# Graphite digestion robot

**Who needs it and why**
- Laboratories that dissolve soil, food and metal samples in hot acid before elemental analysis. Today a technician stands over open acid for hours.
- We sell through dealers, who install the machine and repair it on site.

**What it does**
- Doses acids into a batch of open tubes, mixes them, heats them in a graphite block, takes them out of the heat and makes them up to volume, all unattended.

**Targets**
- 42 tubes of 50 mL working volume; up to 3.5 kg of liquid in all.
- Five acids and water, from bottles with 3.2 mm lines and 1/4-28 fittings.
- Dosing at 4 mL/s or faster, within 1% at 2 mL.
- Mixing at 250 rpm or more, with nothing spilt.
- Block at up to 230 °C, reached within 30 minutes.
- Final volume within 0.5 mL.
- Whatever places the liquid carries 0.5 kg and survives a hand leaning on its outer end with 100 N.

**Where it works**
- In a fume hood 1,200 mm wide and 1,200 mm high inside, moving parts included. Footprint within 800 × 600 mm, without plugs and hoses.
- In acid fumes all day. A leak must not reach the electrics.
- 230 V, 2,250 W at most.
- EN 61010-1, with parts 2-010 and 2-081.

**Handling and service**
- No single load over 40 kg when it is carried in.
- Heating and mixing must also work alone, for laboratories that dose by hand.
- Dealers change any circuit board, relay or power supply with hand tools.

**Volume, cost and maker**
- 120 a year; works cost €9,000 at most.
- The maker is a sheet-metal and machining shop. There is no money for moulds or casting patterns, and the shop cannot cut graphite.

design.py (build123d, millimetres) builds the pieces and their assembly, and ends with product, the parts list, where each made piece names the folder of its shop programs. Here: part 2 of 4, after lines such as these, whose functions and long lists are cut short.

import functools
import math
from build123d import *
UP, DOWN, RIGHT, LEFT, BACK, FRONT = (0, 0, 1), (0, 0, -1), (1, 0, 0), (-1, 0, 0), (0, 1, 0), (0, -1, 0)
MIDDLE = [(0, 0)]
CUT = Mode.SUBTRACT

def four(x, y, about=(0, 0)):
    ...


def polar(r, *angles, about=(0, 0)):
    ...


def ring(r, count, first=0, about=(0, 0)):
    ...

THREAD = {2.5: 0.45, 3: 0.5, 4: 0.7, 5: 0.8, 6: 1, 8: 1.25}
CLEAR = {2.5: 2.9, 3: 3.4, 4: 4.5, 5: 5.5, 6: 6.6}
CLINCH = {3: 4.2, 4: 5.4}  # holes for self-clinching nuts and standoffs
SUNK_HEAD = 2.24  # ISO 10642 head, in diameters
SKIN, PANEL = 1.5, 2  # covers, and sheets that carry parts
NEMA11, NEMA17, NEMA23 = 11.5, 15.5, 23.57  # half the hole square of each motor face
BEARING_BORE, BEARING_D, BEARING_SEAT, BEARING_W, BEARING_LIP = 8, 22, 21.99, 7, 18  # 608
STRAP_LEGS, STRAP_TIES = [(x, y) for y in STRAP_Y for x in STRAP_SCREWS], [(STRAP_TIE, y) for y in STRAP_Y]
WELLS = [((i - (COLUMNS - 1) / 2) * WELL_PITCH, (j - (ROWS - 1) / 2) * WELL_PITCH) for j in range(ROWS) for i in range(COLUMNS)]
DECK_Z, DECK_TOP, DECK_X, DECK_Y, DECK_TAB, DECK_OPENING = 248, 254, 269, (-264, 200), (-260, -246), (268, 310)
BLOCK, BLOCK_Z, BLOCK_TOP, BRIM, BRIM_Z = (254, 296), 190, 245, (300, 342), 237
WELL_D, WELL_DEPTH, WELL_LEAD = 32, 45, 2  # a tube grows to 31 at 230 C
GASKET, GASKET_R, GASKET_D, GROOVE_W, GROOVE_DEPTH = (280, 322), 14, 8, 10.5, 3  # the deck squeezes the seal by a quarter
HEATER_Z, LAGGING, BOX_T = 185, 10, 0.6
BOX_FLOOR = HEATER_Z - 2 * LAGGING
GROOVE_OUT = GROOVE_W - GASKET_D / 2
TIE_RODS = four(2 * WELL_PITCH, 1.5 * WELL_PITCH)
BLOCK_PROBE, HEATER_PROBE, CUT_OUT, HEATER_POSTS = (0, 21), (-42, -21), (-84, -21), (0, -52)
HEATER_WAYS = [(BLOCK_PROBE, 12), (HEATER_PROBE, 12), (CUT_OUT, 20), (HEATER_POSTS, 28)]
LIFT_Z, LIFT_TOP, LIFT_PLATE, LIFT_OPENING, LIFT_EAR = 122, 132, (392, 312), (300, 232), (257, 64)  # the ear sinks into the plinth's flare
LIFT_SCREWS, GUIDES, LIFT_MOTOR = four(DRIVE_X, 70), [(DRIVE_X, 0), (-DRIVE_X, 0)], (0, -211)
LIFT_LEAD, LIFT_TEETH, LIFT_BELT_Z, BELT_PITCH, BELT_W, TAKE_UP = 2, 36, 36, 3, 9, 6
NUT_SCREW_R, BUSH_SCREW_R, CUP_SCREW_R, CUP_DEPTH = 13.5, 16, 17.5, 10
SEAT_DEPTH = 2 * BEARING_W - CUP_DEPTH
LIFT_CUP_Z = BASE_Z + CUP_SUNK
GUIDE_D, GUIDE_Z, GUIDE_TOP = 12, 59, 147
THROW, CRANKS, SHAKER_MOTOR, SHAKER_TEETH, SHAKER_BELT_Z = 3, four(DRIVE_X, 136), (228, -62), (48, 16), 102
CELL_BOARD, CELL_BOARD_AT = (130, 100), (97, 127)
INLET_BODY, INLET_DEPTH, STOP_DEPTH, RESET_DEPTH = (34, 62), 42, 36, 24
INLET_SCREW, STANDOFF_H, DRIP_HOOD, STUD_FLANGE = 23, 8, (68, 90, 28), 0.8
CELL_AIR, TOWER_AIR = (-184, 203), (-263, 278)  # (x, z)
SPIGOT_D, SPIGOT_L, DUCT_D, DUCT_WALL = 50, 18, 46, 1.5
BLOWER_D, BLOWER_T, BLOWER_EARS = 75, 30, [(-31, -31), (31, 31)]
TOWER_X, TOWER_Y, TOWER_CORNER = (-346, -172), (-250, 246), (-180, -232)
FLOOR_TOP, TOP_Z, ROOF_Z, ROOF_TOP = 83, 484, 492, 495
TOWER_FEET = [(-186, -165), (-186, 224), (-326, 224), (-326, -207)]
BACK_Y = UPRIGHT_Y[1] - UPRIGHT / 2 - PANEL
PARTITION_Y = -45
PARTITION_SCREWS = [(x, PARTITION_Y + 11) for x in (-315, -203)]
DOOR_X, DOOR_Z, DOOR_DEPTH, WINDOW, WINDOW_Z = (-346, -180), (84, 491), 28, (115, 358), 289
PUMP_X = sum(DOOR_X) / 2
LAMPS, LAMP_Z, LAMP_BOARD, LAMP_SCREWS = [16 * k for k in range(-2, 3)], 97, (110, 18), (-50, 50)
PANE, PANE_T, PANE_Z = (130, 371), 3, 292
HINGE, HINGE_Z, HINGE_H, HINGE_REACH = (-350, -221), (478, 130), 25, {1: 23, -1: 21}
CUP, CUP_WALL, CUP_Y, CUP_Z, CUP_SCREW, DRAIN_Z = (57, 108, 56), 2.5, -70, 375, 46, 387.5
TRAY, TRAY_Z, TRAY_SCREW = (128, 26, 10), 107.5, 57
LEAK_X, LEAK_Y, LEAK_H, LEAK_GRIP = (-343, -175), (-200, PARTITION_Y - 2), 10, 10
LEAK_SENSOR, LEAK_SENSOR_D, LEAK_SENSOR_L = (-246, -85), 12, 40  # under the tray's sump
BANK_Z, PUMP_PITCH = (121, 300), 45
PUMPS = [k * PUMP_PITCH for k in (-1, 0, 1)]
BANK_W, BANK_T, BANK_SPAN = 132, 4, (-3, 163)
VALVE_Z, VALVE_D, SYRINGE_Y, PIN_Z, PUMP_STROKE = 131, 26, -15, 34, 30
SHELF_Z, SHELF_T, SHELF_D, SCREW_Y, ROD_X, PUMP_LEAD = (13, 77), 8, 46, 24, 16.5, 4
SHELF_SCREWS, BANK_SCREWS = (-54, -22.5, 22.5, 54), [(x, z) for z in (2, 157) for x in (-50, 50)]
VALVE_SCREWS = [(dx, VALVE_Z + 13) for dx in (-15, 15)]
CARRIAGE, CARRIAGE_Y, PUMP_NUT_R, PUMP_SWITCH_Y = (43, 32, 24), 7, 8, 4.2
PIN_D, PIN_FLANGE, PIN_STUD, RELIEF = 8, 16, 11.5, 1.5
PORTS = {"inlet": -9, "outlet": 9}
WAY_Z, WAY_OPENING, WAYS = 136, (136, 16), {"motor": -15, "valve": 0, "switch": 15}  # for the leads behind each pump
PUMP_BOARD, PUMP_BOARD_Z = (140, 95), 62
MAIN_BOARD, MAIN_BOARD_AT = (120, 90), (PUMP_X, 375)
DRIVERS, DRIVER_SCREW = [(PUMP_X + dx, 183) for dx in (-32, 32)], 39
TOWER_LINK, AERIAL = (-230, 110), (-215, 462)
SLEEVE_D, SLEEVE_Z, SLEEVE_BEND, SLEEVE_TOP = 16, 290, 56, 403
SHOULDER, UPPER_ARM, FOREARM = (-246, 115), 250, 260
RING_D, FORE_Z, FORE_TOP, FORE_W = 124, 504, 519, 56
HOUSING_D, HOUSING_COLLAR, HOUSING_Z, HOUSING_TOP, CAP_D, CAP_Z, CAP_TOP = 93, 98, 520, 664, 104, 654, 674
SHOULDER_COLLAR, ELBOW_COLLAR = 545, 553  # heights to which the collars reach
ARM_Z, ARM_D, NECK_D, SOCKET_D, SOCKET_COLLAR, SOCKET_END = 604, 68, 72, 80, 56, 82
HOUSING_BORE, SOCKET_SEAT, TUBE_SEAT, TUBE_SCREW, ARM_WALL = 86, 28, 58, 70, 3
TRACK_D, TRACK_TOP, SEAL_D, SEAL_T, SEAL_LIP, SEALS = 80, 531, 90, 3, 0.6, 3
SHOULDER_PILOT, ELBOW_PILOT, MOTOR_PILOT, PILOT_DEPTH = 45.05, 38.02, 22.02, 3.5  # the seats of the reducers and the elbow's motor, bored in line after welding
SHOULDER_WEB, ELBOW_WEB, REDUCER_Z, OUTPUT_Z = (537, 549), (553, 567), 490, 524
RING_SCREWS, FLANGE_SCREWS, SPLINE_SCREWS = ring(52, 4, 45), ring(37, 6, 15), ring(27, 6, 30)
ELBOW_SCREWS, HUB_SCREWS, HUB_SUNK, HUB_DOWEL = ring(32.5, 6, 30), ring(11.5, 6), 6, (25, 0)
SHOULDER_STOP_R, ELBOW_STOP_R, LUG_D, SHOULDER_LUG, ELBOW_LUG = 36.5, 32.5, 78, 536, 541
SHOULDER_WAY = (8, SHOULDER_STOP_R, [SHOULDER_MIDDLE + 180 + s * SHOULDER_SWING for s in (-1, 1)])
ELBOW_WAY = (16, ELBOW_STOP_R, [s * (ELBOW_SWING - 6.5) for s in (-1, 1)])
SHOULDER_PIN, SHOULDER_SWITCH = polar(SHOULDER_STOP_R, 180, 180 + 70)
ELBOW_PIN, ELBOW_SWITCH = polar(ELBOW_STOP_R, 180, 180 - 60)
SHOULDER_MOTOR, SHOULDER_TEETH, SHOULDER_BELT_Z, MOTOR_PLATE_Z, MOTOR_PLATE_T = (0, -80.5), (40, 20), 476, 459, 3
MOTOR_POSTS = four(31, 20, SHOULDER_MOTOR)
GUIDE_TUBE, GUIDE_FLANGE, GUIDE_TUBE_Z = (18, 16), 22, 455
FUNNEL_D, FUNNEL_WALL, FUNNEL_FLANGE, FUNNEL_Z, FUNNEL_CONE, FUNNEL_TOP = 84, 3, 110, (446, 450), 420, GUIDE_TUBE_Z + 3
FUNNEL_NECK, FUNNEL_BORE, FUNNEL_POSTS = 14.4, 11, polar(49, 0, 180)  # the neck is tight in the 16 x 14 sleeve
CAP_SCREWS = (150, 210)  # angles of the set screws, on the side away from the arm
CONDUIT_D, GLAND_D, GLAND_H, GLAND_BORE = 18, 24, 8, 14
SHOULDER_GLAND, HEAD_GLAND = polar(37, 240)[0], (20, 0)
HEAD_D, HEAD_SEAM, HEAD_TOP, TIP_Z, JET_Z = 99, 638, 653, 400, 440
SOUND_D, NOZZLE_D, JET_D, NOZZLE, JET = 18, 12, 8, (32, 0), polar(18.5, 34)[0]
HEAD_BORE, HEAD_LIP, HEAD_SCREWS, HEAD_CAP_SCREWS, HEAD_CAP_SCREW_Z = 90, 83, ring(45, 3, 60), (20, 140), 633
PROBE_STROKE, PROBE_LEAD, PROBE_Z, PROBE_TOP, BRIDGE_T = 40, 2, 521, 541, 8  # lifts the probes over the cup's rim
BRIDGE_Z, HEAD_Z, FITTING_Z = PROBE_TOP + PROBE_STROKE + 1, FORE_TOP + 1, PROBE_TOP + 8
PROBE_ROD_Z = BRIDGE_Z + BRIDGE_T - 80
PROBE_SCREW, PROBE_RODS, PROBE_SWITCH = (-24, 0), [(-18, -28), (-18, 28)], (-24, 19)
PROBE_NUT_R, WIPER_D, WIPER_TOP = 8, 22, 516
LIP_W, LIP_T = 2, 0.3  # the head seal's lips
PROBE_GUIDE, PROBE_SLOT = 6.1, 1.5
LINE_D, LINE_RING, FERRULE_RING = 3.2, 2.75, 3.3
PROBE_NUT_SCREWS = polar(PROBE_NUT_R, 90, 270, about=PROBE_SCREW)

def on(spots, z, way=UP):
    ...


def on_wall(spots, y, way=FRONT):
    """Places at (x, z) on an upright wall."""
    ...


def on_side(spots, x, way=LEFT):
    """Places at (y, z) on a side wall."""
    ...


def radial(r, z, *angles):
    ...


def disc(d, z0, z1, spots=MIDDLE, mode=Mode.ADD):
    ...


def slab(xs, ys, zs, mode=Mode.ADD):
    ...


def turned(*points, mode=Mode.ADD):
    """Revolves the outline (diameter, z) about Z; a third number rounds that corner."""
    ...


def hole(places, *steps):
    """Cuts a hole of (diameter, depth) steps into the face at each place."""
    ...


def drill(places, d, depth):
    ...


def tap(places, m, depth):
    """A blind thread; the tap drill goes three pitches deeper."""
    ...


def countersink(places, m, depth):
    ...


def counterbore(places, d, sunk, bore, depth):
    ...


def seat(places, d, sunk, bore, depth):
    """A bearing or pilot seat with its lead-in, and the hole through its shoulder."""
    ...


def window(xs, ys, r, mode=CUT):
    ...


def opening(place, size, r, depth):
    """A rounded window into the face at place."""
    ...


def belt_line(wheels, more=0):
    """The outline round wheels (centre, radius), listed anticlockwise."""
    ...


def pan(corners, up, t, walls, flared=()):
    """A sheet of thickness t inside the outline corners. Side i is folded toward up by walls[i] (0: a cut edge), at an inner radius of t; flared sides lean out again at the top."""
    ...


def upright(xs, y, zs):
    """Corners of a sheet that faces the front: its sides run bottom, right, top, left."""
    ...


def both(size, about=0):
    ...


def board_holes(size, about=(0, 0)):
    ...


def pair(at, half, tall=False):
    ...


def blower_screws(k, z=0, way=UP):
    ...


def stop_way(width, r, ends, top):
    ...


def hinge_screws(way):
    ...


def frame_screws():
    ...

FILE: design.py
def make_partition():
    """Parts the wet bay, which holds every fluid joint of the tower, from the boards. Only the six lines to the head pass it, unbroken and in one sleeve."""
    # A silicone bead closes the 0.5 mm at its edges; it isn't drawn
    with BuildPart() as part:
        pan(upright((TOWER_X[0] + 2, TOWER_X[1] - 2), PARTITION_Y, (FLOOR_TOP, TOP_Z)), BACK, SKIN, [18, 0, 18, 0])
        drill(on(PARTITION_SCREWS, FLOOR_TOP, DOWN) + on(PARTITION_SCREWS, TOP_Z), CLINCH[3], SKIN)
        drill(on_wall([(PUMP_X, LAMP_Z)], PARTITION_Y), 8, SKIN)
        drill(on_wall([(SHOULDER[0], SLEEVE_Z)], PARTITION_Y), SLEEVE_D + 4, SKIN)
        for z in BANK_Z:
            opening(on_wall([(PUMP_X, z + WAY_Z)], PARTITION_Y)[0], WAY_OPENING, 4, SKIN)
            drill(on_wall(board_holes(PUMP_BOARD, (PUMP_X, z + PUMP_BOARD_Z)), PARTITION_Y), CLINCH[3], SKIN)
    return part.part


def make_way_seal():
    """Two meet edge to edge over each way and close round the leads; a plug pushes through between their free lips."""
    with BuildPart() as part:
        with BuildSketch():
            Rectangle(WAY_OPENING[0] + 16, WAY_OPENING[1] / 2 + 8, align=(Align.CENTER, Align.MIN))
            with Locations(*[(x + dx, 0) for x in PUMPS for dx in WAYS.values()]):
                Circle(1.75, mode=CUT)
        extrude(amount=2)
    return part.part


def make_leak_tray():
    """Lies on the floor of the wet bay, under the valves, the unions and the sleeve's mouth. It holds 160 mL, and pulls out to the left by its end; the leak sensor looks through its sump."""
    with BuildPart() as part:
        with BuildSketch(Plane.XY.offset(FLOOR_TOP)):
            window((LEAK_X[0] - LEAK_GRIP, LEAK_X[1]), LEAK_Y, 4, Mode.ADD)
        extrude(amount=LEAK_H)
        opening(Pos(sum(LEAK_X) / 2, sum(LEAK_Y) / 2, FLOOR_TOP + LEAK_H), [high - low - 6 for low, high in (LEAK_X, LEAK_Y)], 9, LEAK_H - 3)
        drill(on([LEAK_SENSOR], FLOOR_TOP + 3), 30, 1)
        drill(on([(x, y) for x, y in TOWER_FEET + STRAP_LEGS if LEAK_Y[0] < y < LEAK_Y[1]], FLOOR_TOP, DOWN), 10, 1.2)  # clears the tips of the floor's screws
    return part.part


def driver_screws():
    return [p for at in DRIVERS for p in pair(at, DRIVER_SCREW, tall=True)]


def make_tower_back():
    face = lambda spots: on_wall(spots, BACK_Y)
    with BuildPart() as part:
        slab((TOWER_X[0] + 2, TOWER_X[1] - 2), (BACK_Y, BACK_Y + PANEL), (FLOOR_TOP + 0.3, TOP_Z - 0.3))
        drill(face(frame_screws()), CLEAR[3], PANEL)
        drill(face(driver_screws() + board_holes(MAIN_BOARD, MAIN_BOARD_AT)) + blower_screws(1), CLINCH[3], PANEL)
        drill(face([TOWER_LINK]), 16.3, PANEL)
        drill(face([AERIAL]), 6.3, PANEL)
        for dx, length in ((-16.5, 24), (-5.5, 41), (5.5, 41), (16.5, 24)):  # finger guard inside the air spigot
            opening(face([(TOWER_AIR[0] + dx, TOWER_AIR[1])])[0], (8.5, length), 4, PANEL)
    return part.part


def make_door():
    face = lambda spots: on_wall(spots, TOWER_Y[0])
    with BuildPart() as part:
        pan(upright(DOOR_X, TOWER_Y[0], DOOR_Z), BACK, SKIN, [DOOR_DEPTH] * 4)
        opening(face([(PUMP_X, WINDOW_Z)])[0], WINDOW, 2, SKIN)
        drill(face([(PUMP_X + x, LAMP_Z) for x in LAMPS]), 3.2, SKIN)
        drill(on_side(hinge_screws(-1), DOOR_X[0]), CLINCH[3], SKIN)
    return part.part


def make_pane():
    with BuildPart() as part:
        with BuildSketch():
            RectangleRounded(*PANE, 3)
        extrude(amount=PANE_T)
    return part.part


def make_waste_cup():
    wide, long, high = CUP
    with BuildPart() as part:
        slab((0, wide), both(long), (0, high))
        fillet(part.edges().filter_by(Axis.Z).group_by(Axis.X)[-1], 5)
        opening(Pos(wide / 2, 0, high), (wide - 2 * CUP_WALL, long - 32), 7, high - 8)  # 52 wide for the probes' 47
        tap(on_side(pair((0, 40), CUP_SCREW), 0), 4, 10)
        drill(on_side([(0, DRAIN_Z - CUP_Z)], 0), 8, CUP_WALL)
    return part.part


def make_drip_tray():
    wide, deep, high = TRAY
    with BuildPart() as part:
        slab(both(wide), (-deep, 0), (0, high))
        opening(Pos(0, -deep / 2 - 2.5, high), (wide - 26, deep - 9), 5, high - 2)
        countersink(on_wall(pair((0, high / 2), TRAY_SCREW), -deep), 3, deep)  # it comes out from the front, to be emptied
    return part.part


# ---------------------------------------------------------------- syringe pumps


def make_pump_plate():
    face = lambda spots: on_wall(spots, -BANK_T)
    with BuildPart() as part:
        with BuildSketch(Plane.XZ):
            window(both(BANK_W), BANK_SPAN, 2, Mode.ADD)
            with Locations(*[(x, PIN_Z + PUMP_STROKE / 2) for x in PUMPS]):
                SlotCenterToCenter(PUMP_STROKE + 3, PIN_D + 1, rotation=90, mode=CUT)
        extrude(amount=BANK_T)
        drill(face([(x, VALVE_Z) for x in PUMPS]), VALVE_D + 0.4, BANK_T)
        countersink(face(BANK_SCREWS + [(x, z + SHELF_T / 2) for z in SHELF_Z for x in SHELF_SCREWS] + [(x + dx, z) for x in PUMPS for dx, z in VALVE_SCREWS]), 3, BANK_T)
    return part.part


def make_pump_shelf():
    """One above carries the three motors (NEMA 17), one below the home switches; the guide rods stand between them."""
    axes = [(x, SCREW_Y) for x in PUMPS]
    with BuildPart() as part:
        slab(both(BANK_W), (0, SHELF_D), (0, SHELF_T))
        drill(on(axes, SHELF_T), 22.5, SHELF_T)
        drill(on([p for at in axes for p in pair(at, ROD_X)], SHELF_T), 6, SHELF_T)
        drill(on([(x, PUMP_SWITCH_Y) for x in PUMPS], SHELF_T), 4, SHELF_T)
        countersink(on([p for at in axes for p in four(NEMA17, NEMA17, at)], 0, DOWN), 3, SHELF_T)
        tap(on_wall([(x, SHELF_T / 2) for x in SHELF_SCREWS], 0), 3, 9.5)
    return part.part


def make_pump_carriage():
    wide, deep, high = CARRIAGE
    with BuildPart() as part:
        slab(both(wide), (CARRIAGE_Y - SCREW_Y, CARRIAGE_Y - SCREW_Y + deep), (0, high))
        drill(on(MIDDLE, high), 10.5, high)
        drill(on(pair((0, 0), ROD_X), high), 6.1, high)
        counterbore(on(polar(PUMP_NUT_R, 45, 225), 0, DOWN), 6, 3, CLEAR[3], high)
        drill(on_wall([(0, high / 2)], CARRIAGE_Y - SCREW_Y), 5, 14)
    return part.part


def make_pump_pin():
    """Reaches through the plate's slot to the plunger's eye; the flange spreads its 3.3 N m over the carriage's face."""
    length = CARRIAGE_Y - SYRINGE_Y - 3
    with BuildPart() as part:
        turned((0, -PIN_STUD), (4, -PIN_STUD), (5, 0.5 - PIN_STUD), (5, -RELIEF), (3.8, -RELIEF), (3.8, 0), (PIN_FLANGE, 0), (PIN_FLANGE, 5), (PIN_D, 5),
               (PIN_D, length - 0.3), (PIN_D - 0.6, length), (0, length))
        tap(on(MIDDLE, length), 4, 9.5)
        drill(radial(PIN_FLANGE / 2, 2.5, 0), 2.5, PIN_FLANGE)  # for a tommy bar
    return part.part


# ---------------------------------------------------------------- arm


def make_shoulder_ring():
    """Holds the reducer's flange; its spigot is the track of the shoulder's seals."""
    with BuildPart() as part:
        turned((85, ROOF_TOP), (RING_D, ROOF_TOP), (RING_D, FORE_TOP, 3), (TRACK_D, FORE_TOP), (TRACK_D, TRACK_TOP - 1), (LUG_D, TRACK_TOP),
               (LUG_D, SHOULDER_LUG), (66, SHOULDER_LUG), (66, REDUCER_Z + 22), (84.05, REDUCER_Z + 22), (84.05, ROOF_TOP + 0.5))
        tap(on(RING_SCREWS, ROOF_TOP, DOWN), 5, 11)
        tap(on(FLANGE_SCREWS, REDUCER_Z + 22, DOWN), 3, 9)
        stop_way(*SHOULDER_WAY, SHOULDER_LUG)
    return part.part


def housing(collar, web, bore, pilot):
    """A joint's tee: collar, seal bore, the web that the reducer is screwed to, and the seat of the arm's socket."""
    seals, floor = HOUSING_Z + 1 + SEALS * SEAL_T, web[0] + PILOT_DEPTH
    inside = [(bore, web[1]), (bore, floor + 0.5), (bore + 1, floor), (pilot, floor), (pilot, web[0] + 0.5), (pilot + 1, web[0])]
    turned((SEAL_D + 1, HOUSING_Z), (HOUSING_COLLAR, HOUSING_Z, 1.5), (HOUSING_COLLAR, collar), (HOUSING_D, collar + 5), (HOUSING_D, HOUSING_TOP - 0.5), (HOUSING_D - 1, HOUSING_TOP),
           (HOUSING_BORE, HOUSING_TOP), (HOUSING_BORE, web[1]), *inside, (TRACK_D + 2, web[0]), (TRACK_D + 2, seals), (SEAL_D, seals), (SEAL_D, HOUSING_Z + 0.5))
    drill(radial(HOUSING_D / 2, ARM_Z, 0), NECK_D + 0.2, HOUSING_D / 2 - SOCKET_SEAT)


def make_shoulder_housing():
    low, high = SHOULDER_WEB
    with BuildPart() as part:
        housing(SHOULDER_COLLAR, SHOULDER_WEB, GUIDE_TUBE[0], SHOULDER_PILOT)
        drill(on(SPLINE_SCREWS, high), CLEAR[3], high - low)
        drill(on([SHOULDER_PIN], high), 6, high - low)
        drill(on([SHOULDER_SWITCH], high), 4, high - low)
    return part.part


def make_elbow_housing():
    low, high = ELBOW_WEB
    with BuildPart() as part:
        housing(ELBOW_COLLAR, ELBOW_WEB, MOTOR_PILOT, ELBOW_PILOT)  # NEMA 17 pilot above, size 14 reducer below
        counterbore(on(four(NEMA17, NEMA17), low, DOWN), 9, 6, CLEAR[3], high - low)
        drill(on(ELBOW_SCREWS + [ELBOW_PIN, ELBOW_SWITCH], high), 4, high - low)
    return part.part


def make_joint_seal():
    """The thin lip is drawn free; the track bends it up. The part below the housing shuts the three rings in."""
    with BuildPart() as part:
        turned((TRACK_D - 0.9, 0), (SEAL_D + 0.1, 0), (SEAL_D + 0.1, SEAL_T - 0.3), (SEAL_D - 0.5, SEAL_T), (SEAL_D - 4, SEAL_T), (SEAL_D - 4, SEAL_LIP), (TRACK_D - 0.9, SEAL_LIP))
    return part.part


def make_guide_tube():
    """Keeps the lines off the reducer's fast hollow shaft, 0.6 clear of it. It is pressed in up to its flange; both lips are round, and coated like the bore."""
    (d, bore), (low, high) = GUIDE_TUBE, SHOULDER_WEB
    with BuildPart() as part:
        turned((bore, GUIDE_TUBE_Z, 0.6), (d - 0.2, GUIDE_TUBE_Z), (d - 0.2, low + PILOT_DEPTH), (d + 0.03, low + PILOT_DEPTH + 0.5), (d + 0.03, high),
               (GUIDE_FLANGE, high), (GUIDE_FLANGE, high + 2.5), (bore, high + 2.5, 2))
    return part.part


def make_motor_plate():
    """Slides on its posts to tension the belt; their screws are driven from below."""
    with BuildPart() as part:
        with BuildSketch():
            RectangleRounded(76, 62, 5)
            with Locations(*[(x - SHOULDER_MOTOR[0], y - SHOULDER_MOTOR[1]) for x, y in MOTOR_POSTS]):
                SlotCenterToCenter(TAKE_UP, CLEAR[4], rotation=90, mode=CUT)
        extrude(amount=MOTOR_PLATE_T)
        drill(on(MIDDLE, MOTOR_PLATE_T), 22.5, MOTOR_PLATE_T)  # NEMA 17 face
        drill(on(four(NEMA17, NEMA17), MOTOR_PLATE_T), CLEAR[3], MOTOR_PLATE_T)
    return part.part


def hanger(z):
    """A post from the top plate down to z."""
    length = TOP_Z - z
    turned((0, 0), (9.4, 0), (10, 0.3), (10, length - 0.3), (9.4, length), (0, length))
    tap(on(MIDDLE, 0, DOWN) + on(MIDDLE, length), 4, 7.5)


def make_motor_post():
    with BuildPart() as part:
        hanger(MOTOR_PLATE_Z + MOTOR_PLATE_T)
    return part.part


def make_funnel_post():
    with BuildPart() as part:
        hanger(FUNNEL_Z[1])
    return part.part


def make_funnel():
    """Surrounds the guide tube's lower end, and leads whatever leaks in the arm or the conduit into the sleeve. The arm's cables hang in it in drip loops before they climb over its rim."""
    (low, high), bore, tip = FUNNEL_Z, FUNNEL_D - 2 * FUNNEL_WALL, SLEEVE_TOP - 14
    with BuildPart() as part:
        turned((FUNNEL_BORE, tip), (FUNNEL_NECK - 1.4, tip), (FUNNEL_NECK, tip + 4), (FUNNEL_NECK, SLEEVE_TOP + 1), (FUNNEL_D, FUNNEL_CONE), (FUNNEL_D, low), (FUNNEL_FLANGE, low), (FUNNEL_FLANGE, high),
               (FUNNEL_D, high), (FUNNEL_D, FUNNEL_TOP, 1), (bore, FUNNEL_TOP, 1), (bore, FUNNEL_CONE + 4), (FUNNEL_BORE, SLEEVE_TOP + 6))
        drill(on(FUNNEL_POSTS, high), CLEAR[4], high - low)
    return part.part


def make_arm_socket():
    """Along z from the joint's axis; TIG-welded into its housing."""
    with BuildPart() as part:
        turned((ARM_D - 2 * ARM_WALL, SOCKET_SEAT), (NECK_D - 1, SOCKET_SEAT), (NECK_D, SOCKET_SEAT + 0.5), (NECK_D, SOCKET_COLLAR - 4), (SOCKET_D, SOCKET_COLLAR), (SOCKET_D, SOCKET_END, 2),
               (ARM_D + 1.1, SOCKET_END), (ARM_D + 0.1, SOCKET_END - 0.5), (ARM_D + 0.1, TUBE_SEAT), (ARM_D - 2 * ARM_WALL, TUBE_SEAT))
        countersink(radial(SOCKET_D / 2, TUBE_SCREW, 0, 180), 3, 8)
    return part.part


def make_arm_tube():
    ends = (TUBE_SEAT, UPPER_ARM - TUBE_SEAT)
    with BuildPart() as part:
        turned((ARM_D - 2 * ARM_WALL, ends[0]), (ARM_D - 1, ends[0]), (ARM_D, ends[0] + 0.5), (ARM_D, ends[1] - 0.5), (ARM_D - 1, ends[1]), (ARM_D - 2 * ARM_WALL, ends[1]))
        drill([p for z in (TUBE_SCREW, UPPER_ARM - TUBE_SCREW) for p in radial(ARM_D / 2, z, 0, 180)], 3, 5)
    return part.part


def joint_cap(*inside):
    turned((HOUSING_D + 1.1, CAP_Z), (CAP_D - 5, CAP_Z), (CAP_D, CAP_Z + 2.5), (CAP_D, CAP_TOP, 4), (0, CAP_TOP), *inside, (HOUSING_D + 0.1, HOUSING_TOP), (HOUSING_D + 0.1, CAP_Z + 0.5))
    drill(radial(CAP_D / 2, CAP_Z + 6, *CAP_SCREWS), 4, 6)


def make_shoulder_cap():
    with BuildPart() as part:
        joint_cap((0, HOUSING_TOP))
        counterbore(on([SHOULDER_GLAND], CAP_TOP), GLAND_D, GLAND_H, GLAND_BORE, CAP_TOP - HOUSING_TOP)
    return part.part


def make_elbow_cap():
    with BuildPart() as part:
        joint_cap((0, CAP_TOP - 3), (HOUSING_BORE, CAP_TOP - 3), (HOUSING_BORE, HOUSING_TOP))
    return part.part


def make_elbow_hub():
    """Joins the reducer's output to the forearm; its rim is the track of the elbow's seals."""
    with BuildPart() as part:
        turned((12, FORE_TOP - 3), (39, FORE_TOP - 3), (39.95, FORE_TOP - 2.5), (39.95, FORE_TOP), (TRACK_D, FORE_TOP), (TRACK_D, TRACK_TOP - 1), (LUG_D, TRACK_TOP),
               (LUG_D, ELBOW_LUG), (58, ELBOW_LUG), (58, OUTPUT_Z + 2), (42.6, OUTPUT_Z + 2), (42, OUTPUT_Z + 1.7), (42, OUTPUT_Z), (12, OUTPUT_Z))
        drill(on(HUB_SCREWS, OUTPUT_Z), CLEAR[4], 8)
        drill(on([HUB_DOWEL], OUTPUT_Z + 2), 4, 7)
        stop_way(*ELBOW_WAY, ELBOW_LUG)
    return part.part


def make_forearm():
    t, head = FORE_TOP - FORE_Z, lambda spots: [(FOREARM + x, y) for x, y in spots]
    with BuildPart() as part:
        with BuildSketch(Plane.XY.offset(FORE_Z)) as outline:
            Circle(HOUSING_COLLAR / 2)
            Rectangle(FOREARM, FORE_W, align=(Align.MIN, Align.CENTER))
            with Locations((FOREARM, 0)):
                Circle(HEAD_D / 2)
            fillet(outline.vertices().filter_by(lambda v: abs(abs(v.Y) - FORE_W / 2) < 0.01), 30)
        extrude(amount=t)
        opening(on([(FOREARM / 2 - 8, 0)], FORE_Z, DOWN)[0], (168, FORE_W - 10), 9, t - 3)
        seat(on(MIDDLE, FORE_TOP), 40, 3.5, 0, 0)
        counterbore(on(HUB_SCREWS, FORE_Z, DOWN), 8, HUB_SUNK, CLEAR[4], t)
        drill(on([HUB_DOWEL], FORE_TOP), 4, 7)  # blind, so that no bare steel looks down on the tubes
        drill(on(head(PROBE_RODS), FORE_TOP), 6, FORE_TOP - PROBE_ROD_Z)
        drill(on(head(MIDDLE), FORE_TOP), WIPER_D, t)
        drill(on(head([NOZZLE]), FORE_TOP), NOZZLE_D + 0.5, t)
        drill(on(head([JET]), FORE_TOP), JET_D + 0.5, t)
        countersink(on(head(HEAD_SCREWS), FORE_Z, DOWN), 3, t)
    return part.part


# ---------------------------------------------------------------- head


def make_wiper():
    """Steadies the sound tube, which a warm carriage shifts by 0.2; M22 x 1, since PTFE would creep out of a press fit."""
    bore = SOUND_D + 0.5
    with BuildPart() as part:
        turned((bore, FORE_Z - 4), (25, FORE_Z - 4), (26, FORE_Z - 3.5), (26, FORE_Z), (WIPER_D - 1.4, FORE_Z), (WIPER_D - 1.4, FORE_Z + RELIEF), (WIPER_D, FORE_Z + RELIEF),
               (WIPER_D, WIPER_TOP - 0.7), (WIPER_D - 1.4, WIPER_TOP), (bore, WIPER_TOP))
    return part.part


def make_head_seal():
    """Clamped under the cover, it keeps the fumes out of the head; its thin lips are drawn free, and the three probes bend them up as they go in."""
    t = HEAD_Z - FORE_TOP
    with BuildPart() as part:
        disc(HEAD_D, FORE_TOP, HEAD_Z)
        for spots, d in ((MIDDLE, SOUND_D), ([NOZZLE], NOZZLE_D), ([JET], JET_D)):
            counterbore(on(spots, HEAD_Z), d + 2 * LIP_W, t - LIP_T, d - 0.2, t)
        for spots, d in ((PROBE_RODS, 6.2), (HEAD_SCREWS, CLEAR[3])):
            drill(on(spots, HEAD_Z), d, t)
    return part.part

def make_probe_bridge():
    with BuildPart() as part:
        with BuildSketch(Plane.XY.offset(BRIDGE_Z)) as outline:
            Circle(HEAD_LIP / 2 - 0.5)
            with Locations((-8, 0)):
                Rectangle(HEAD_LIP, HEAD_LIP, align=(Align.MIN, Align.CENTER), mode=CUT)
            Circle(SOUND_D / 2 + 1, mode=CUT)
            fillet(outline.vertices().filter_by(lambda v: abs(v.Y) > 20), 3)
        extrude(amount=BRIDGE_T)
        drill(on([PROBE_SCREW], BRIDGE_Z, DOWN), 22.2, BRIDGE_T)  # NEMA 11 face
        countersink(on(four(NEMA11, NEMA11, PROBE_SCREW), BRIDGE_Z, DOWN), 2.5, BRIDGE_T)
        drill(on(PROBE_RODS, BRIDGE_Z, DOWN), 6, BRIDGE_T)
        drill(on([PROBE_SWITCH], BRIDGE_Z, DOWN), 4, BRIDGE_T)
    return part.part


def make_probe_carriage():
    """One rod guides it; the other runs in a slot that points at the first, since the plastic outgrows their distance by 0.007 for each kelvin."""
    t = PROBE_TOP - PROBE_Z
    with BuildPart() as part:
        with BuildSketch(Plane.XY.offset(PROBE_Z)):
            add(belt_line([(NOZZLE, 9), (JET, 10), (PROBE_RODS[1], 7), (PROBE_SCREW, 13), (PROBE_RODS[0], 7)]))
            with Locations(PROBE_RODS[1]):
                SlotCenterToCenter(PROBE_SLOT, PROBE_GUIDE, rotation=90, mode=CUT)
        extrude(amount=t)
        for spots, d in ((MIDDLE, SOUND_D), ([NOZZLE], NOZZLE_D), ([JET], JET_D), (PROBE_RODS[:1], PROBE_GUIDE), ([PROBE_SCREW], 8.2)):
            drill(on(spots, PROBE_TOP), d, t)
        counterbore(on(PROBE_NUT_SCREWS, PROBE_Z, DOWN), 5, 3, CLEAR[2.5], t)
        drill(on([PROBE_SWITCH], PROBE_TOP), 4, 8)
    return part.part


def make_sound_tube():
    """Guides the level sensor's pulse into one tube; M18 x 1 at the top, where its funnel bears on the sensor's rim and leaves the face free."""
    top = PROBE_Z + 9
    with BuildPart() as part:
        turned((10, TIP_Z), (13, TIP_Z), (15, TIP_Z + 10), (SOUND_D, TIP_Z + 12), (SOUND_D, top - 0.7), (SOUND_D - 1.4, top), (14.5, top), (10, top - 20))
    return part.part


def make_nozzle():
    """The five acid lines end side by side at its tip; M12 x 1 at the top, for the carriage and for the fitting that grips and seals them."""
    with BuildPart() as part:
        turned((9, TIP_Z), (NOZZLE_D - 1, TIP_Z), (NOZZLE_D, TIP_Z + 3), (NOZZLE_D, FITTING_Z - 0.7), (NOZZLE_D - 1.4, FITTING_Z), (9, FITTING_Z))
    return part.part


def make_water_jet():
    with BuildPart() as part:
        turned((3.5, JET_Z), (5.5, JET_Z), (JET_D, JET_Z + 12), (JET_D, FITTING_Z - 0.8), (JET_D - 1.6, FITTING_Z), (3.5, FITTING_Z))
    return part.part


def make_head_cover():
    with BuildPart() as part:
        turned((HEAD_LIP, HEAD_Z), (HEAD_D, HEAD_Z), (HEAD_D, HEAD_SEAM - 0.6), (HEAD_D - 1.2, HEAD_SEAM), (HEAD_BORE + 1, HEAD_SEAM), (HEAD_BORE, HEAD_SEAM - 0.5),
               (HEAD_BORE, HEAD_Z + 18), (HEAD_LIP, HEAD_Z + 14))
        tap(on(HEAD_SCREWS, HEAD_Z, DOWN), 3, 11)
        countersink(radial(HEAD_D / 2, HEAD_CAP_SCREW_Z, *HEAD_CAP_SCREWS), 3, 5)
    return part.part


def make_head_cap():
    low = HEAD_SEAM - 9
    with BuildPart() as part:
        turned((74, low), (HEAD_BORE - 1.1, low), (HEAD_BORE - 0.1, low + 0.5), (HEAD_BORE - 0.1, HEAD_SEAM), (HEAD_D - 1.2, HEAD_SEAM), (HEAD_D, HEAD_SEAM + 0.6), (HEAD_D, HEAD_TOP, 8),
               (0, HEAD_TOP), (0, HEAD_TOP - 11), (74, HEAD_TOP - 11))
        drill(radial(HEAD_BORE / 2, HEAD_CAP_SCREW_Z, *HEAD_CAP_SCREWS), 3, 9)
        counterbore(on([HEAD_GLAND], HEAD_TOP), GLAND_D, GLAND_H, GLAND_BORE, 11)
    return part.part


# ---------------------------------------------------------------- circuit boards

# Where each board's plugs stand, from its middle
CELL_PLUGS = {"power": (-50, 30), "link": (-50, -2), "relay": (-34, 30), "coil": (-22, 42), "lift": (-38, -40), "shaker": (-12, -40), "switches": (16, -40), "ssr": (44, -40), "probes": (16, 41), "fan": (44, 41),
              "stop": (54, 22), "reset": (54, 10), "heater": (54, -14)}
MAIN_PLUGS = {"link": (-38, -36), "shoulder": (-13, -36), "elbow": (13, -36), "pumps": (38, -36), "head": (-28, 36), "home": (6, 36), "fan": (36, 36), "lamps": (51, 0), "aerial": (10, 4)}
PUMP_PLUGS = {"bus": (-30, -40), "onward": (30, -40), "leak": (55, -30)}
LAMP_PLUG = (-40.5, 0)
PUMP_PLUG_X, PUMP_PLUG_Y = {"motor": 12, "valve": -8, "switch": 9}, {"motor": 33, "valve": 33, "switch": 41.5}


def board(size, holes):
    with BuildPart() as part:
        with BuildSketch():
            Rectangle(*size)
            with Locations(*holes):
                Circle(1.6, mode=CUT)
        extrude(amount=1.6)
    return part.part


def make_digestion_board():
    return board(CELL_BOARD, board_holes(CELL_BOARD))


def make_main_board():
    return board(MAIN_BOARD, board_holes(MAIN_BOARD))


def make_pump_board():
    return board(PUMP_BOARD, board_holes(PUMP_BOARD))


def make_lamp_board():
    return board(LAMP_BOARD, [(x, 0) for x in LAMP_SCREWS])


# ---------------------------------------------------------------- bought parts, modelled by their outsides

# By thread: socket across flats; cap head and button head as (across, high)
SOCKET_KEY = {2.5: 2, 3: 2.5, 4: 3, 5: 4, 6: 5}
CAP_HEAD = {2.5: (4.5, 2.5), 3: (5.5, 3), 4: (7, 4), 5: (8.5, 5), 6: (10, 6)}
BUTTON_HEAD = {3: (5.7, 1.65), 4: (7.6, 2.2), 5: (9.5, 2.75)}


def hexagon(across, z0, z1, mode=Mode.ADD):
    with BuildSketch(Plane.XY.offset(z0)) as outline:
        RegularPolygon(across / 2, 6, major_radius=False)
    extrude(outline.sketch, z1 - z0, mode=mode)


@functools.cache
def standard(name):
    """A screw, pin or stud by its name in the catalogue."""
    kind, size = name.split()
    m, length = (float(v) for v in size.lstrip("M").split("x"))
    tip = [(m, 0.12 * m - length), (0.76 * m, -length), (0, -length)]
    with BuildPart() as part:
        if kind == "ISO4762":
            d, h = CAP_HEAD[m]
            turned((0, h), (0.9 * d, h), (d, 0.9 * h), (d, 0), (m, 0), *tip)
            hexagon(SOCKET_KEY[m], 0.45 * h, h, CUT)
        elif kind == "ISO7380":
            d, h = BUTTON_HEAD[m]
            turned((0, h), (0.5 * d, h), (0.9 * d, 0.4 * h), (d, 0.15 * h), (d, 0), (m, 0), *tip)
            hexagon(0.6 * m, 0.3 * h, h, CUT)
        elif kind == "ISO10642":
            turned((0, 0), (SUNK_HEAD * m, 0), (m, (1 - SUNK_HEAD) * m / 2), *tip)
            hexagon(0.65 * m, -0.44 * m, 0, CUT)
        elif kind in ("ISO4026", "ROD"):
            turned((0, 0), (m, 0), *tip)
            if kind == "ISO4026":
                hexagon(m / 2, -0.39 * length, 0, CUT)
        elif kind == "ISO2338":
            turned((0, 0), (0.8 * m, 0), (m, 0.1 * m), (m, length - 0.1 * m), (0.8 * m, length), (0, length))
        elif kind == "STUD":
            turned((0, 0), (m, 0), *[(d, -z) for d, z in tip])
        elif kind == "STANDOFF":
            turned((m, 0), (m + 1.2, 0), (m + 1.2, length), (m, length))
    return part.part


def lathed(*points):
    with BuildPart() as part:
        turned(*points)
    return part.part


def washer(d, bore, t, z=0):
    return lathed((bore, z), (d, z), (d, z + t), (bore, z + t))


def nut(m, across, h):
    with BuildPart() as part:
        hexagon(across, 0, h)
        disc(m, 0, h, mode=CUT)
    return part.part


def stator(size, length, half, m, pilot, shaft, encoder=0):
    """A motor's case behind its face at z = 0, with an encoder's or a driver's cover on the back."""
    with BuildPart() as part:
        slab(both(size), both(size), (-length, 0))
        chamfer(part.edges().filter_by(Axis.Z), size / 12)
        if encoder:
            disc(size - 2, -length - encoder, -length)
        disc(pilot, 0, 2)
        disc(0.6 * size + 0.4, 3.9 - length, -7.9, mode=CUT)
        disc(shaft + 0.06, 1 - length, 2, mode=CUT)
        drill(on(four(half, half), 0), m, 2 * m)
    return part.part


def rotor(size, length, shaft, out, screw=0):
    """The magnet drum with its shaft, which has a flat or is a lead screw."""
    with BuildPart() as part:
        disc(0.6 * size, 4 - length, -8)
        disc(shaft, 1.5 - length, out)
        if not screw:
            slab((shaft / 2 - 0.5, shaft), both(shaft), (out - 19, out), CUT)
    return part.part


def flange_nut(d, flange, body, length, bore, m, spots):
    """Its flange lies on z = 0, its body below."""
    with BuildPart() as part:
        turned((bore, flange), (d, flange), (d, 0), (body, 0), (body, -length), (bore, -length))
        drill(on(spots, flange), m, flange)
    return part.part


def tip_radius(teeth):
    return teeth * BELT_PITCH / math.tau - 0.38


def pulley(teeth, bore):
    """HTD 3M, flanged, the teeth about z = 0, the hub with its M3 set screw above."""
    r = tip_radius(teeth)
    with BuildPart() as part:
        with BuildSketch(Plane.XY.offset(-5)):
            Circle(r)
            with PolarLocations(r - 0.3, teeth):
                Circle(0.9, mode=CUT)
        extrude(amount=10)
        disc(2 * r + 4, -6, -5)
        disc(2 * r + 4, 5, 6)
        disc(bore + 10, 6, 13)
        disc(bore, -6, 13, mode=CUT)
        drill(radial(bore / 2 + 5, 9.5, 0), 3, 6)
    return part.part


def belt(wheels):
    with BuildPart() as part:
        extrude(belt_line(wheels, 1.3), BELT_W / 2, both=True)
        extrude(belt_line(wheels, 0.02), BELT_W / 2, both=True, mode=CUT)
    return part.part


def belt_name(wheels):
    return f"toothed belt HTD {BELT_PITCH * round(belt_line(wheels, 0.38).wire().length / BELT_PITCH)}-3M-{BELT_W}"


LIFT_WHEELS = [(at, tip_radius(LIFT_TEETH)) for at in LIFT_SCREWS + [LIFT_MOTOR]]
SHAKER_WHEELS = [(at, tip_radius(teeth)) for at, teeth in zip((CRANKS[0], SHAKER_MOTOR), SHAKER_TEETH)]
SHOULDER_WHEELS = [(at, tip_radius(teeth)) for at, teeth in zip(((0, 0), SHOULDER_MOTOR), SHOULDER_TEETH)]


def lift_screw():
    end, shoulder = LIFT_BELT_Z - 13, LIFT_CUP_Z + SEAT_DEPTH
    with BuildPart() as part:
        turned((0, end), (7.4, end), (BEARING_BORE, end + 0.3), (BEARING_BORE, shoulder), (12, shoulder), (12, GUIDE_TOP - 2), (10, GUIDE_TOP - 1), (0, GUIDE_TOP - 1))
        slab((3.5, 5), both(8), (end, end + 8), CUT)
    return part.part


def guide_shaft():
    with BuildPart() as part:
        turned((0, GUIDE_Z), (GUIDE_D - 1, GUIDE_Z), (GUIDE_D, GUIDE_Z + 0.5), (GUIDE_D, GUIDE_TOP - 0.5), (GUIDE_D - 1, GUIDE_TOP), (0, GUIDE_TOP))
        tap(on(MIDDLE, GUIDE_Z, DOWN) + on(MIDDLE, GUIDE_TOP), 5, 12)
    return part.part


def ball_bushing():
    with BuildPart() as part:
        slab(both(32), both(32), (LIFT_Z - 6, LIFT_Z))
        disc(21, LIFT_Z, LIFT_Z + 24)
        disc(GUIDE_D + 0.04, LIFT_Z - 6, LIFT_Z + 24, mode=CUT)
        counterbore(on(ring(BUSH_SCREW_R, 4, 45), LIFT_Z - 6, DOWN), 8, 4, CLEAR[4], 6)
    return part.part


def gasket_line():
    with BuildSketch() as outline:
        RectangleRounded(*GASKET, GASKET_R)
    return outline.sketch.wire()


def heating_block():
    """One piece with its brim, which roofs the lagging and the heater: what is spilt stays on it, inside the seal."""
    with BuildPart() as part:
        with BuildSketch(Plane.XY.offset(BRIM_Z)):
            RectangleRounded(*BRIM, 4)
        extrude(amount=BLOCK_TOP - BRIM_Z)
        slab(both(BLOCK[0]), both(BLOCK[1]), (BLOCK_Z, BRIM_Z))
        with BuildSketch(Plane.XY.offset(BLOCK_TOP)) as groove:
            for out, mode in ((GROOVE_OUT, Mode.ADD), (-GASKET_D / 2, CUT)):  # the seal is stretched round the groove's inner wall
                RectangleRounded(*[size + 2 * out for size in GASKET], GASKET_R + out, mode=mode)
        extrude(groove.sketch, -GROOVE_DEPTH, mode=CUT)
        hole(on(WELLS, BLOCK_TOP), (WELL_D + 2 * WELL_LEAD, 0), (WELL_D, WELL_LEAD), (WELL_D, WELL_DEPTH))
        tap(on(TIE_RODS, BLOCK_Z, DOWN), 6, 18)
        tap(on([BLOCK_PROBE, CUT_OUT], BLOCK_Z, DOWN), 4, 12)
    return part.part


def block_seal():
    """Drawn free, about z = 0."""
    with BuildPart() as part:
        with BuildSketch(Plane.XZ) as cord:
            with Locations((GASKET[0] / 2, 0)):
                Circle(GASKET_D / 2)
        sweep(cord.sketch, gasket_line())
    return part.part


def heater():
    with BuildPart() as part:
        slab(both(BLOCK[0] - 4), both(BLOCK[1] - 4), (HEATER_Z, BLOCK_Z))
        disc(24, BOX_FLOOR - 5, HEATER_Z, [HEATER_POSTS])
        for spots, d in ((TIE_RODS, CLEAR[6]), ([BLOCK_PROBE], 12), ([CUT_OUT], 20), ([HEATER_PROBE], 4)):
            drill(on(spots, BLOCK_Z), d, BLOCK_Z - HEATER_Z)
    return part.part


def lagging(layer):
    """A tray of fibre board round the block and heater: 0 the inner, 1 the outer."""
    floor = HEATER_Z - layer * LAGGING
    with BuildPart() as part:
        slab(*[both(size + 2 * (layer + 1) * LAGGING) for size in BLOCK], (floor - LAGGING, BRIM_Z))
        chamfer(part.edges().group_by(Axis.Z)[0], 1)
        slab(*[both(size + 2 * layer * LAGGING + 0.4) for size in BLOCK], (floor, BRIM_Z), CUT)
        for spot, d in HEATER_WAYS + [(at, 12.5) for at in TIE_RODS]:
            drill(on([spot], floor), d, LAGGING)
    return part.part


def brim_lagging():
    """A frame of fibre board round the brim's edge; it hangs by its lip, which fills the gap under the deck as far as the seal's groove."""
    with BuildPart() as part:
        with BuildSketch(Plane.XY.offset(BRIM_Z - LAGGING)):
            RectangleRounded(*[size + 2 * LAGGING for size in BRIM], LAGGING)
            RectangleRounded(*[size + 2 * GROOVE_OUT for size in GASKET], GASKET_R + GROOVE_OUT, mode=CUT)
        extrude(amount=DECK_Z - BRIM_Z + LAGGING)
        slab(*[both(size + 0.4) for size in BRIM], (BRIM_Z - LAGGING, BLOCK_TOP), CUT)
    return part.part


def stud_sensor(stud, d, body, length):
    """Screws up into a face at z = 0 with an M4 stud."""
    return lathed((0, stud), (4, stud), (4, 0), (d, 0), (d, -body), (d / 2, -body), (d / 2, -length), (0, -length))


def case(size, screws, d, ears, tall=False):
    """An electrical unit on a wall at z = 0, with an ear at each end."""
    with BuildPart() as part:
        body = [v - 20 * (k == tall) for k, v in enumerate(size[:2])]
        slab(both(body[0]), both(body[1]), (0, size[2]))
        chamfer(part.edges().group_by(Axis.Z)[-1], 1)
        slab(both(size[0]), both(size[1]), (0, ears))
        drill(on(screws, 0, DOWN), d, ears)
    return part.part


def inlet():
    wide, high = INLET_BODY
    with BuildPart() as part:
        slab(both(wide + 20), both(high + 10), (0, 3))
        slab(both(wide), both(high), (-INLET_DEPTH, 0))
        slab(both(30), (-28, -6), (-17, 3), CUT)
        for x, y in ((-6.5, -21), (6.5, -21), (0, -13)):
            slab(both(5, x), both(2, y), (-17, -1))
        slab(both(24), (2, 28), (3, 7))
        drill(on(pair((0, 0), INLET_SCREW), 3), CLEAR[3], 3)
    return part.part


def lead_clip():
    """Its way for the lead runs along y, over the origin."""
    with BuildPart() as part:
        slab((-3, 7), both(16), (0, 5.5))
        drill(on_wall([(0, 3)], -8), 3.2, 16)
    return part.part


def line_fitting():
    """Screws on to the nozzle's end at z = 0; its ferrule is drawn as one with the cap."""
    with BuildPart() as part:
        turned((NOZZLE_D, -7), (17, -7), (17, 10, 1), (0, 10), (0, 4), (10.2, 4), (10.2, 0), (NOZZLE_D, 0))
        drill(on(ring(FERRULE_RING, 5), 10), LINE_D, 6)
    return part.part


def blower():
    """It draws through its eye in the wall at z = 0, and blows toward +x."""
    r, wall = BLOWER_D / 2, 2
    with BuildPart() as part:
        disc(BLOWER_D, 0, BLOWER_T)
        slab((0, r), (-r, -2), (0, BLOWER_T))
        with BuildSketch():
            SlotCenterToCenter(math.dist(*BLOWER_EARS), 9, rotation=45)
        extrude(amount=4)
        disc(BLOWER_D - 2 * wall, wall, BLOWER_T - wall, mode=CUT)
        slab((0, r), (wall - r, -2 - wall), (wall, BLOWER_T - wall), CUT)
        disc(DUCT_D + 2, 0, wall, mode=CUT)
        disc(30, 12, BLOWER_T - wall)
        with BuildSketch(Plane.XY.offset(4)):
            with PolarLocations(27, 18):
                Rectangle(7, 1, rotation=25)
        extrude(amount=BLOWER_T - wall - 4)
        drill(on(BLOWER_EARS, 4), CLEAR[3], 4)
    return part.part


def hinge_leaf(way, wrap=0):
    """The leaf on the tower (way 1) has the pin; the door's (way -1) may wrap round its corner."""
    x, reach = DOOR_X[0] - HINGE[0], HINGE[1] - TOWER_Y[0]
    with BuildPart() as part:
        slab((x - 3, x), (way * 4, way * reach), both(HINGE_H))
        for zs in ((-HINGE_H / 2, -5.1), (5.1, HINGE_H / 2)) if way > 0 else (both(10),):
            disc(7, *zs)
            slab((x - 3, x - 0.6), (0, way * 4), zs)
        disc(3 if way > 0 else 3.1, *both(HINGE_H), mode=Mode.ADD if way > 0 else CUT)
        if wrap:
            slab((x - 3, x + wrap), (-reach - 1.5, -reach), both(HINGE_H))
        countersink(on_side([(y - HINGE[1], z - HINGE_Z[0]) for y, z in hinge_screws(way)[:2]], x - 3), 3, 3)
    return part.part


def valve():
    """The PTFE head stands through the pump plate; its geared motor, its index disc with the switch, and two 1/4-28 fittings lie behind."""
    with BuildPart() as part:
        slab(both(38), (0, 52), (VALVE_Z - 11, VALVE_Z + 18))
        with Locations(on_wall([(0, VALVE_Z)], -13)[0]):
            Cylinder(VALVE_D / 2, 26)
        with Locations(*on_wall([(x, WAY_Z) for x in PORTS.values()], 57)):
            Cylinder(4, 10)
        hole(on_wall([(0, VALVE_Z)], -26), (6.1, 0), (6.1, 3), (10.06, 3), (10.06, 20), (6.1, 20), (6.1, 50))
        drill([Pos(0, SYRINGE_Y, VALVE_Z - VALVE_D / 2) * Rot(180, 0, 0)], 6.35, 6)
        drill([Pos(0, SYRINGE_Y, VALVE_Z - VALVE_D / 2) * Rot(180, 0, 0)], 1.5, 9)
        drill(on_wall(VALVE_SCREWS, 0), 3, 8)
    return part.part


def valve_plug():
    with BuildPart() as part:
        turned((0, 0), (6, 0), (6, -3.1), (10, -3.1), (10, -19.9), (6, -19.9), (6, -49), (0, -49))
        drill(radial(5, -26 - SYRINGE_Y, -90, 180), 1.5, 5.7)
    return part.part


BARREL_TOP, BARREL_END = VALVE_Z - VALVE_D / 2, 74


def syringe_barrel():
    return lathed((10.3, BARREL_END), (15, BARREL_END), (15, BARREL_TOP), (6.35, BARREL_TOP), (6.35, BARREL_TOP + 5.5), (1.5, BARREL_TOP + 5.5), (1.5, BARREL_TOP - 2.5), (10.3, BARREL_TOP - 2.5))


def syringe_cap():
    return lathed((4.2, BARREL_END - 2), (21, BARREL_END - 2), (21, BARREL_END), (17, BARREL_END), (17, BARREL_END + 11), (15, BARREL_END + 11), (15, BARREL_END - 0.5), (4.2, BARREL_END - 0.5))


def plunger():
    with BuildPart() as part:
        disc(10.26, BARREL_END + 1, BARREL_END + 10)
        disc(4, PIN_Z, BARREL_END + 1)
        with Locations(on_wall([(0, PIN_Z)], 0)[0]):
            Cylinder(5, 6)
            Cylinder(2.1, 6, mode=CUT)
    return part.part


def shoulder_flexspline():
    z = REDUCER_Z
    with BuildPart() as part:
        turned((25.06, z), (84, z), (84, z + 5), (44, z + 5), (44, z + 40), (43, z + 40), (43, z + 5), (25.06, z + 5))
        drill(on(FLANGE_SCREWS, z + 5), CLEAR[3], 5)
    return part.part


def race_outer(d, bore, z0, z1, mid, screws=()):
    """A crossed roller bearing's outer ring with its vee."""
    with BuildPart() as part:
        turned((bore, z0), (d, z0), (d, z1), (bore, z1), (bore, mid + 3), (bore + 6, mid), (bore, mid - 3))
        if screws:
            drill(on(screws, z1), CLEAR[3], z1 - z0)
    return part.part


def race_inner(d, bore, z0, z1, mid, screws=()):
    """The inner ring, drawn with the rollers on it."""
    with BuildPart() as part:
        turned((bore, z0), (d, z0), (d, mid - 3), (d + 6, mid), (d, mid + 3), (d, z1), (bore, z1))
        if screws:
            drill(on(screws, z0, DOWN), 4, 8)
    return part.part


def shoulder_circular_spline():
    z, top = REDUCER_Z + 23, SHOULDER_WEB[0]
    with BuildPart() as part:
        turned((44.2, z), (64, z), (64, top), (45, top), (45, top + 3), (25.06, top + 3), (25.06, top - 4), (44.2, top - 4))
        drill(on(SPLINE_SCREWS, top), 3, 10)
    return part.part


def shoulder_wave_generator():
    end, z = SHOULDER_BELT_Z - 13, REDUCER_Z + 30
    with BuildPart() as part:
        turned((19, end), (25, end), (25, z - 24.9), (30, z - 24.9), (30, z), (42.9, z), (42.9, z + 8), (30, z + 8), (30, z + 12.9), (25, z + 12.9), (25, z + 19), (19, z + 19))
        slab((12, 13), both(10), (end, end + 8), CUT)
    return part.part


def elbow_circular_spline():
    z = ELBOW_WEB[0]
    with BuildPart() as part:
        turned((36.2, z - 7), (73, z - 7), (73, z), (38, z), (38, z + 3), (36.2, z + 3))
        drill(on(ELBOW_SCREWS + [ELBOW_PIN, ELBOW_SWITCH], z), CLEAR[4], 7)
    return part.part


def elbow_flexspline():
    z = OUTPUT_Z + 12
    return lathed((11, z), (36, z), (36, ELBOW_WEB[0]), (35, ELBOW_WEB[0]), (35, z + 2), (11, z + 2))


def elbow_wave_generator():
    z = ELBOW_WEB[0]
    with BuildPart() as part:
        turned((5.03, z - 9), (14, z - 9), (14, z - 7), (34.9, z - 7), (34.9, z - 1), (14, z - 1), (14, z + 7), (5.03, z + 7))
        slab((2.02, 3), both(4), (z - 9, z + 7))
    return part.part


def thread(d, start, end, pitch=None, male=False):
    return {"male": male, "d": d, "pitch": pitch or THREAD[d], "from": list(start), "to": list(end)}


def tapped(spots, m, z0, z1):
    return [thread(m, (x, y, z0), (x, y, z1)) for x, y in spots]


def axial(d, z0, z1, pitch=None, male=True):
    return [thread(d, (0, 0, z0), (0, 0, z1), pitch, male)]


# ---------------------------------------------------------------- what each piece is

WHITE, BLACK, GREY, PTFE, STEEL, BARE = "#e4edf0 paint", "#17191b paint", "#454b4f paint", "#f1f4f5 plastic", "stainless steel", "aluminium"
SHEET, BAR = "aluminium 5052-H32", "aluminium 6061-T6"

# Painted finishes are a fluoropolymer coat, stoved under 200 C so that the aluminium keeps its temper.
# Fits, threads, earth studs and the lands for adhesive are masked.
MADE = {
    "Base plinth": (SHEET, WHITE), "Tower plinth": (SHEET, WHITE), "Foot": (BAR, WHITE), "Base leg": (BAR, BARE), "Tower leg": (BAR, BARE), "Link strap": (BAR, WHITE),
    "Base plate": (BAR, BARE), "Bearing cup": (BAR, BARE), "Bearing spacer": ("stainless steel 303", STEEL), "Lift buffer": ("acetal (POM)", "black plastic"),
    "Limit bracket": (SHEET, BARE), "Lift plate": (BAR, BARE), "Idler crank": ("stainless steel 303", STEEL), "Drive crank": ("stainless steel 303", STEEL),
    "Counterweight": ("mild steel S235", "zinc steel"), "Shaker frame": (BAR, BARE), "Post": ("titanium grade 2", WHITE), "Collar": ("PTFE", PTFE),
    "Heater box": ("stainless steel 304", STEEL), "Pedestal leg": ("stainless steel 304", STEEL),
    "Shield": (SHEET, BARE), "Hood": (SHEET, WHITE), "Front panel": (SHEET, WHITE), "Drip hood": (SHEET, WHITE), "Air spigot": (BAR, WHITE), "Air duct": (BAR, BARE),
    "Deck": (SHEET, "#0b0c0d paint"), "Post rim": (BAR, BLACK), "Pillar": (BAR, BARE), "Carrier": (BAR, GREY), "Rack plate": (BAR, GREY),
    "Guide plate": (SHEET, WHITE), "Rack leg": (BAR, BLACK), "Handle": (BAR, WHITE), "Tube": ("PTFE", PTFE),
    "Tower floor": (BAR, WHITE), "Upright": (BAR, BARE), "Top plate": (BAR, BARE), "Roof": (SHEET, WHITE), "Left side": (SHEET, WHITE), "Right side": (SHEET, WHITE),
    "Wet cover": (SHEET, WHITE), "Dry cover": (SHEET, WHITE), "Funnel": ("PP", PTFE), "Funnel post": (BAR, BARE),
    "Pump panel": (SHEET, BLACK), "Partition": (SHEET, WHITE), "Way seal": ("rubber EPDM", "black rubber"), "Tower back": (SHEET, WHITE), "Door": (SHEET, WHITE),
    "Pane": ("acrylic", "#30363a clear"), "Waste cup": ("PP", "#2b2e31 plastic"), "Drip tray": ("PP", "#5c6367 plastic"), "Leak tray": ("PP", PTFE), "Splash strip": (SHEET, WHITE),
    "Pump plate": (BAR, "#33383b paint"), "Pump shelf": (BAR, BARE), "Pump carriage": ("acetal (POM)", "black plastic"), "Pump pin": ("stainless steel 316", STEEL),
    "Shoulder ring": (BAR, WHITE), "Shoulder housing": (BAR, WHITE), "Elbow housing": (BAR, WHITE), "Joint seal": ("PTFE", PTFE), "Guide tube": ("stainless steel 304", STEEL),
    "Motor plate": (SHEET, BARE), "Motor post": (BAR, BARE), "Arm socket": (BAR, WHITE), "Arm tube": (BAR, WHITE), "Shoulder cap": (BAR, WHITE), "Elbow cap": (BAR, WHITE),
    "Elbow hub": (BAR, BARE), "Forearm": (BAR, WHITE), "Wiper": ("PTFE", PTFE), "Head seal": ("PTFE", PTFE), "Probe bridge": (BAR, BARE), "Probe carriage": ("PP", PTFE),
    "Sound tube": ("PTFE", PTFE), "Nozzle": ("PTFE", PTFE), "Water jet": ("PTFE", PTFE), "Head cover": ("PP", "#e4edf0 plastic"), "Head cap": ("PP", "#e4edf0 plastic"),
    "Digestion board": ("FR4", "green plastic"), "Main board": ("FR4", "green plastic"), "Pump board": ("FR4", "green plastic"), "Lamp board": ("FR4", "green plastic"),
}

# Threads between made pieces
PLANNED = {
    "Pump pin": axial(5, -PIN_STUD, -RELIEF),
    "Wiper": axial(WIPER_D, FORE_Z + RELIEF, WIPER_TOP, 1),
    "Forearm": [thread(WIPER_D, (FOREARM, 0, FORE_TOP), (FOREARM, 0, FORE_Z), 1)],
    "Pump carriage": [thread(5, (0, CARRIAGE_Y - SCREW_Y, CARRIAGE[2] / 2), (0, -5.3, CARRIAGE[2] / 2))],
    "Sound tube": axial(SOUND_D, PROBE_Z - 1, PROBE_Z + 9, 1),
    "Nozzle": axial(NOZZLE_D, PROBE_Z - 1, FITTING_Z, 1),
    "Water jet": axial(JET_D, PROBE_Z - 1, FITTING_Z),
    "Probe carriage": [thread(d, (*at, PROBE_TOP), (*at, PROBE_Z), pitch) for at, d, pitch in (((0, 0), SOUND_D, 1), (NOZZLE, NOZZLE_D, 1), (JET, JET_D, None))],
}

# All screws of the lift, the shaker, the rack and the arm, and every set screw, go in with medium threadlocker; dowels and guide rods with retaining compound.
STANDARD = {
    "Base foot screw": "ISO4762 M6x65", "Tower foot screw": "ISO4762 M6x75", "Strap screw": "ISO4762 M6x75", "Link screw": "ISO4762 M6x12",
    "Cup screw": "ISO4762 M3x10", "Pulley screw": "ISO4026 M3x5", "Lift motor screw": "ISO4762 M4x16", "Guide screw": "ISO4762 M5x16", "Stop screw": "ISO4762 M5x10",
    "Bracket screw": "ISO7380 M4x8", "Nut screw": "ISO4762 M4x16", "Bushing screw": "ISO4762 M4x10", "Shaker motor screw": "ISO4762 M4x16", "Crank screw": "ISO7380 M5x6",
    "Weight screw": "ISO4026 M5x8", "Index flag": "ISO2338 4x30", "Post screw": "ISO10642 M6x20", "Tie rod": "ROD M6x165",
    "Unit screw": "ISO7380 M4x8", "Earth screw": "ISO7380 M4x6", "Standoff": "STANDOFF M3x8", "Board screw": "ISO7380 M3x6", "Deck screw": "ISO10642 M5x20", "Earth stud": "STUD M4x10", "Inlet screw": "ISO7380 M3x10",
    "Blower screw": "ISO7380 M3x8", "Cover screw": "ISO7380 M3x6", "Funnel screw": "ISO4762 M4x10", "Rack screw": "ISO4762 M5x45", "Handle screw": "ISO4762 M4x20", "Upright screw": "ISO10642 M5x16", "Floor screw": "ISO4762 M3x10",
    "Partition screw": "ISO10642 M3x12", "Roof screw": "ISO10642 M3x10", "Panel screw": "ISO7380 M3x8", "Front screw": "ISO7380 M3x10", "Driver screw": "ISO7380 M3x8",
    "Tray screw": "ISO10642 M3x30", "Waste cup screw": "ISO7380 M4x10", "Hinge screw": "ISO10642 M3x6",
    "Pump rod": "ISO2338 6x70", "Pump motor screw": "ISO10642 M3x12", "Pump nut screw": "ISO4762 M3x25", "Shelf screw": "ISO10642 M3x12", "Valve screw": "ISO10642 M3x10", "Bank screw": "ISO10642 M3x8",
    "Ring screw": "ISO4762 M5x20", "Flange screw": "ISO4762 M3x30", "Spline screw": "ISO4762 M3x20", "Shoulder motor screw": "ISO4762 M3x6", "Motor post screw": "ISO4762 M4x8", "Post top screw": "ISO10642 M4x14",
    "Arm screw": "ISO10642 M3x10", "Cap screw": "ISO4026 M4x5", "Elbow motor screw": "ISO4762 M3x12",
    "Elbow screw": "ISO4762 M4x16", "Hub screw": "ISO4762 M4x20", "Hub dowel": "ISO2338 4x12", "Elbow stop screw": "ISO4762 M4x25",
    "Probe rod": "ISO2338 6x80", "Probe target": "ISO2338 4x8", "Probe motor screw": "ISO10642 M2.5x12", "Probe nut screw": "ISO4762 M2.5x20", "Head screw": "ISO10642 M3x25", "Head cap screw": "ISO10642 M3x12",
}
# Screws that the fumes reach, and all those over or beside the tubes, have the fluoropolymer coat too
COATED = {**dict.fromkeys(("Deck screw", "Shelf screw", "Valve screw", "Bank screw", "Rack screw", "Handle screw"), BLACK), "Tray screw": GREY,
          **dict.fromkeys(("Arm screw", "Cap screw", "Cover screw", "Roof screw", "Hub screw", "Head screw", "Head cap screw"), WHITE)}


def unit(name, grams, finish, shape, threads=()):
    return {"bought": name, "grams": grams, "finish": finish, "shape": shape, **({"threads": list(threads)} if threads else {})}


def motor(piece, name, grams, size, length, half, m, pilot, shaft, out, encoder=0, screw=False):
    return {f"{piece} motor": unit(name, 0.75 * grams, "black paint", stator(size, length, half, m, pilot, shaft, encoder), tapped(four(half, half), m, 0, -2 * m)),
            f"{piece} {'screw shaft' if screw else 'rotor'}": unit(name, 0.25 * grams, STEEL, rotor(size, length, shaft, out, screw))}
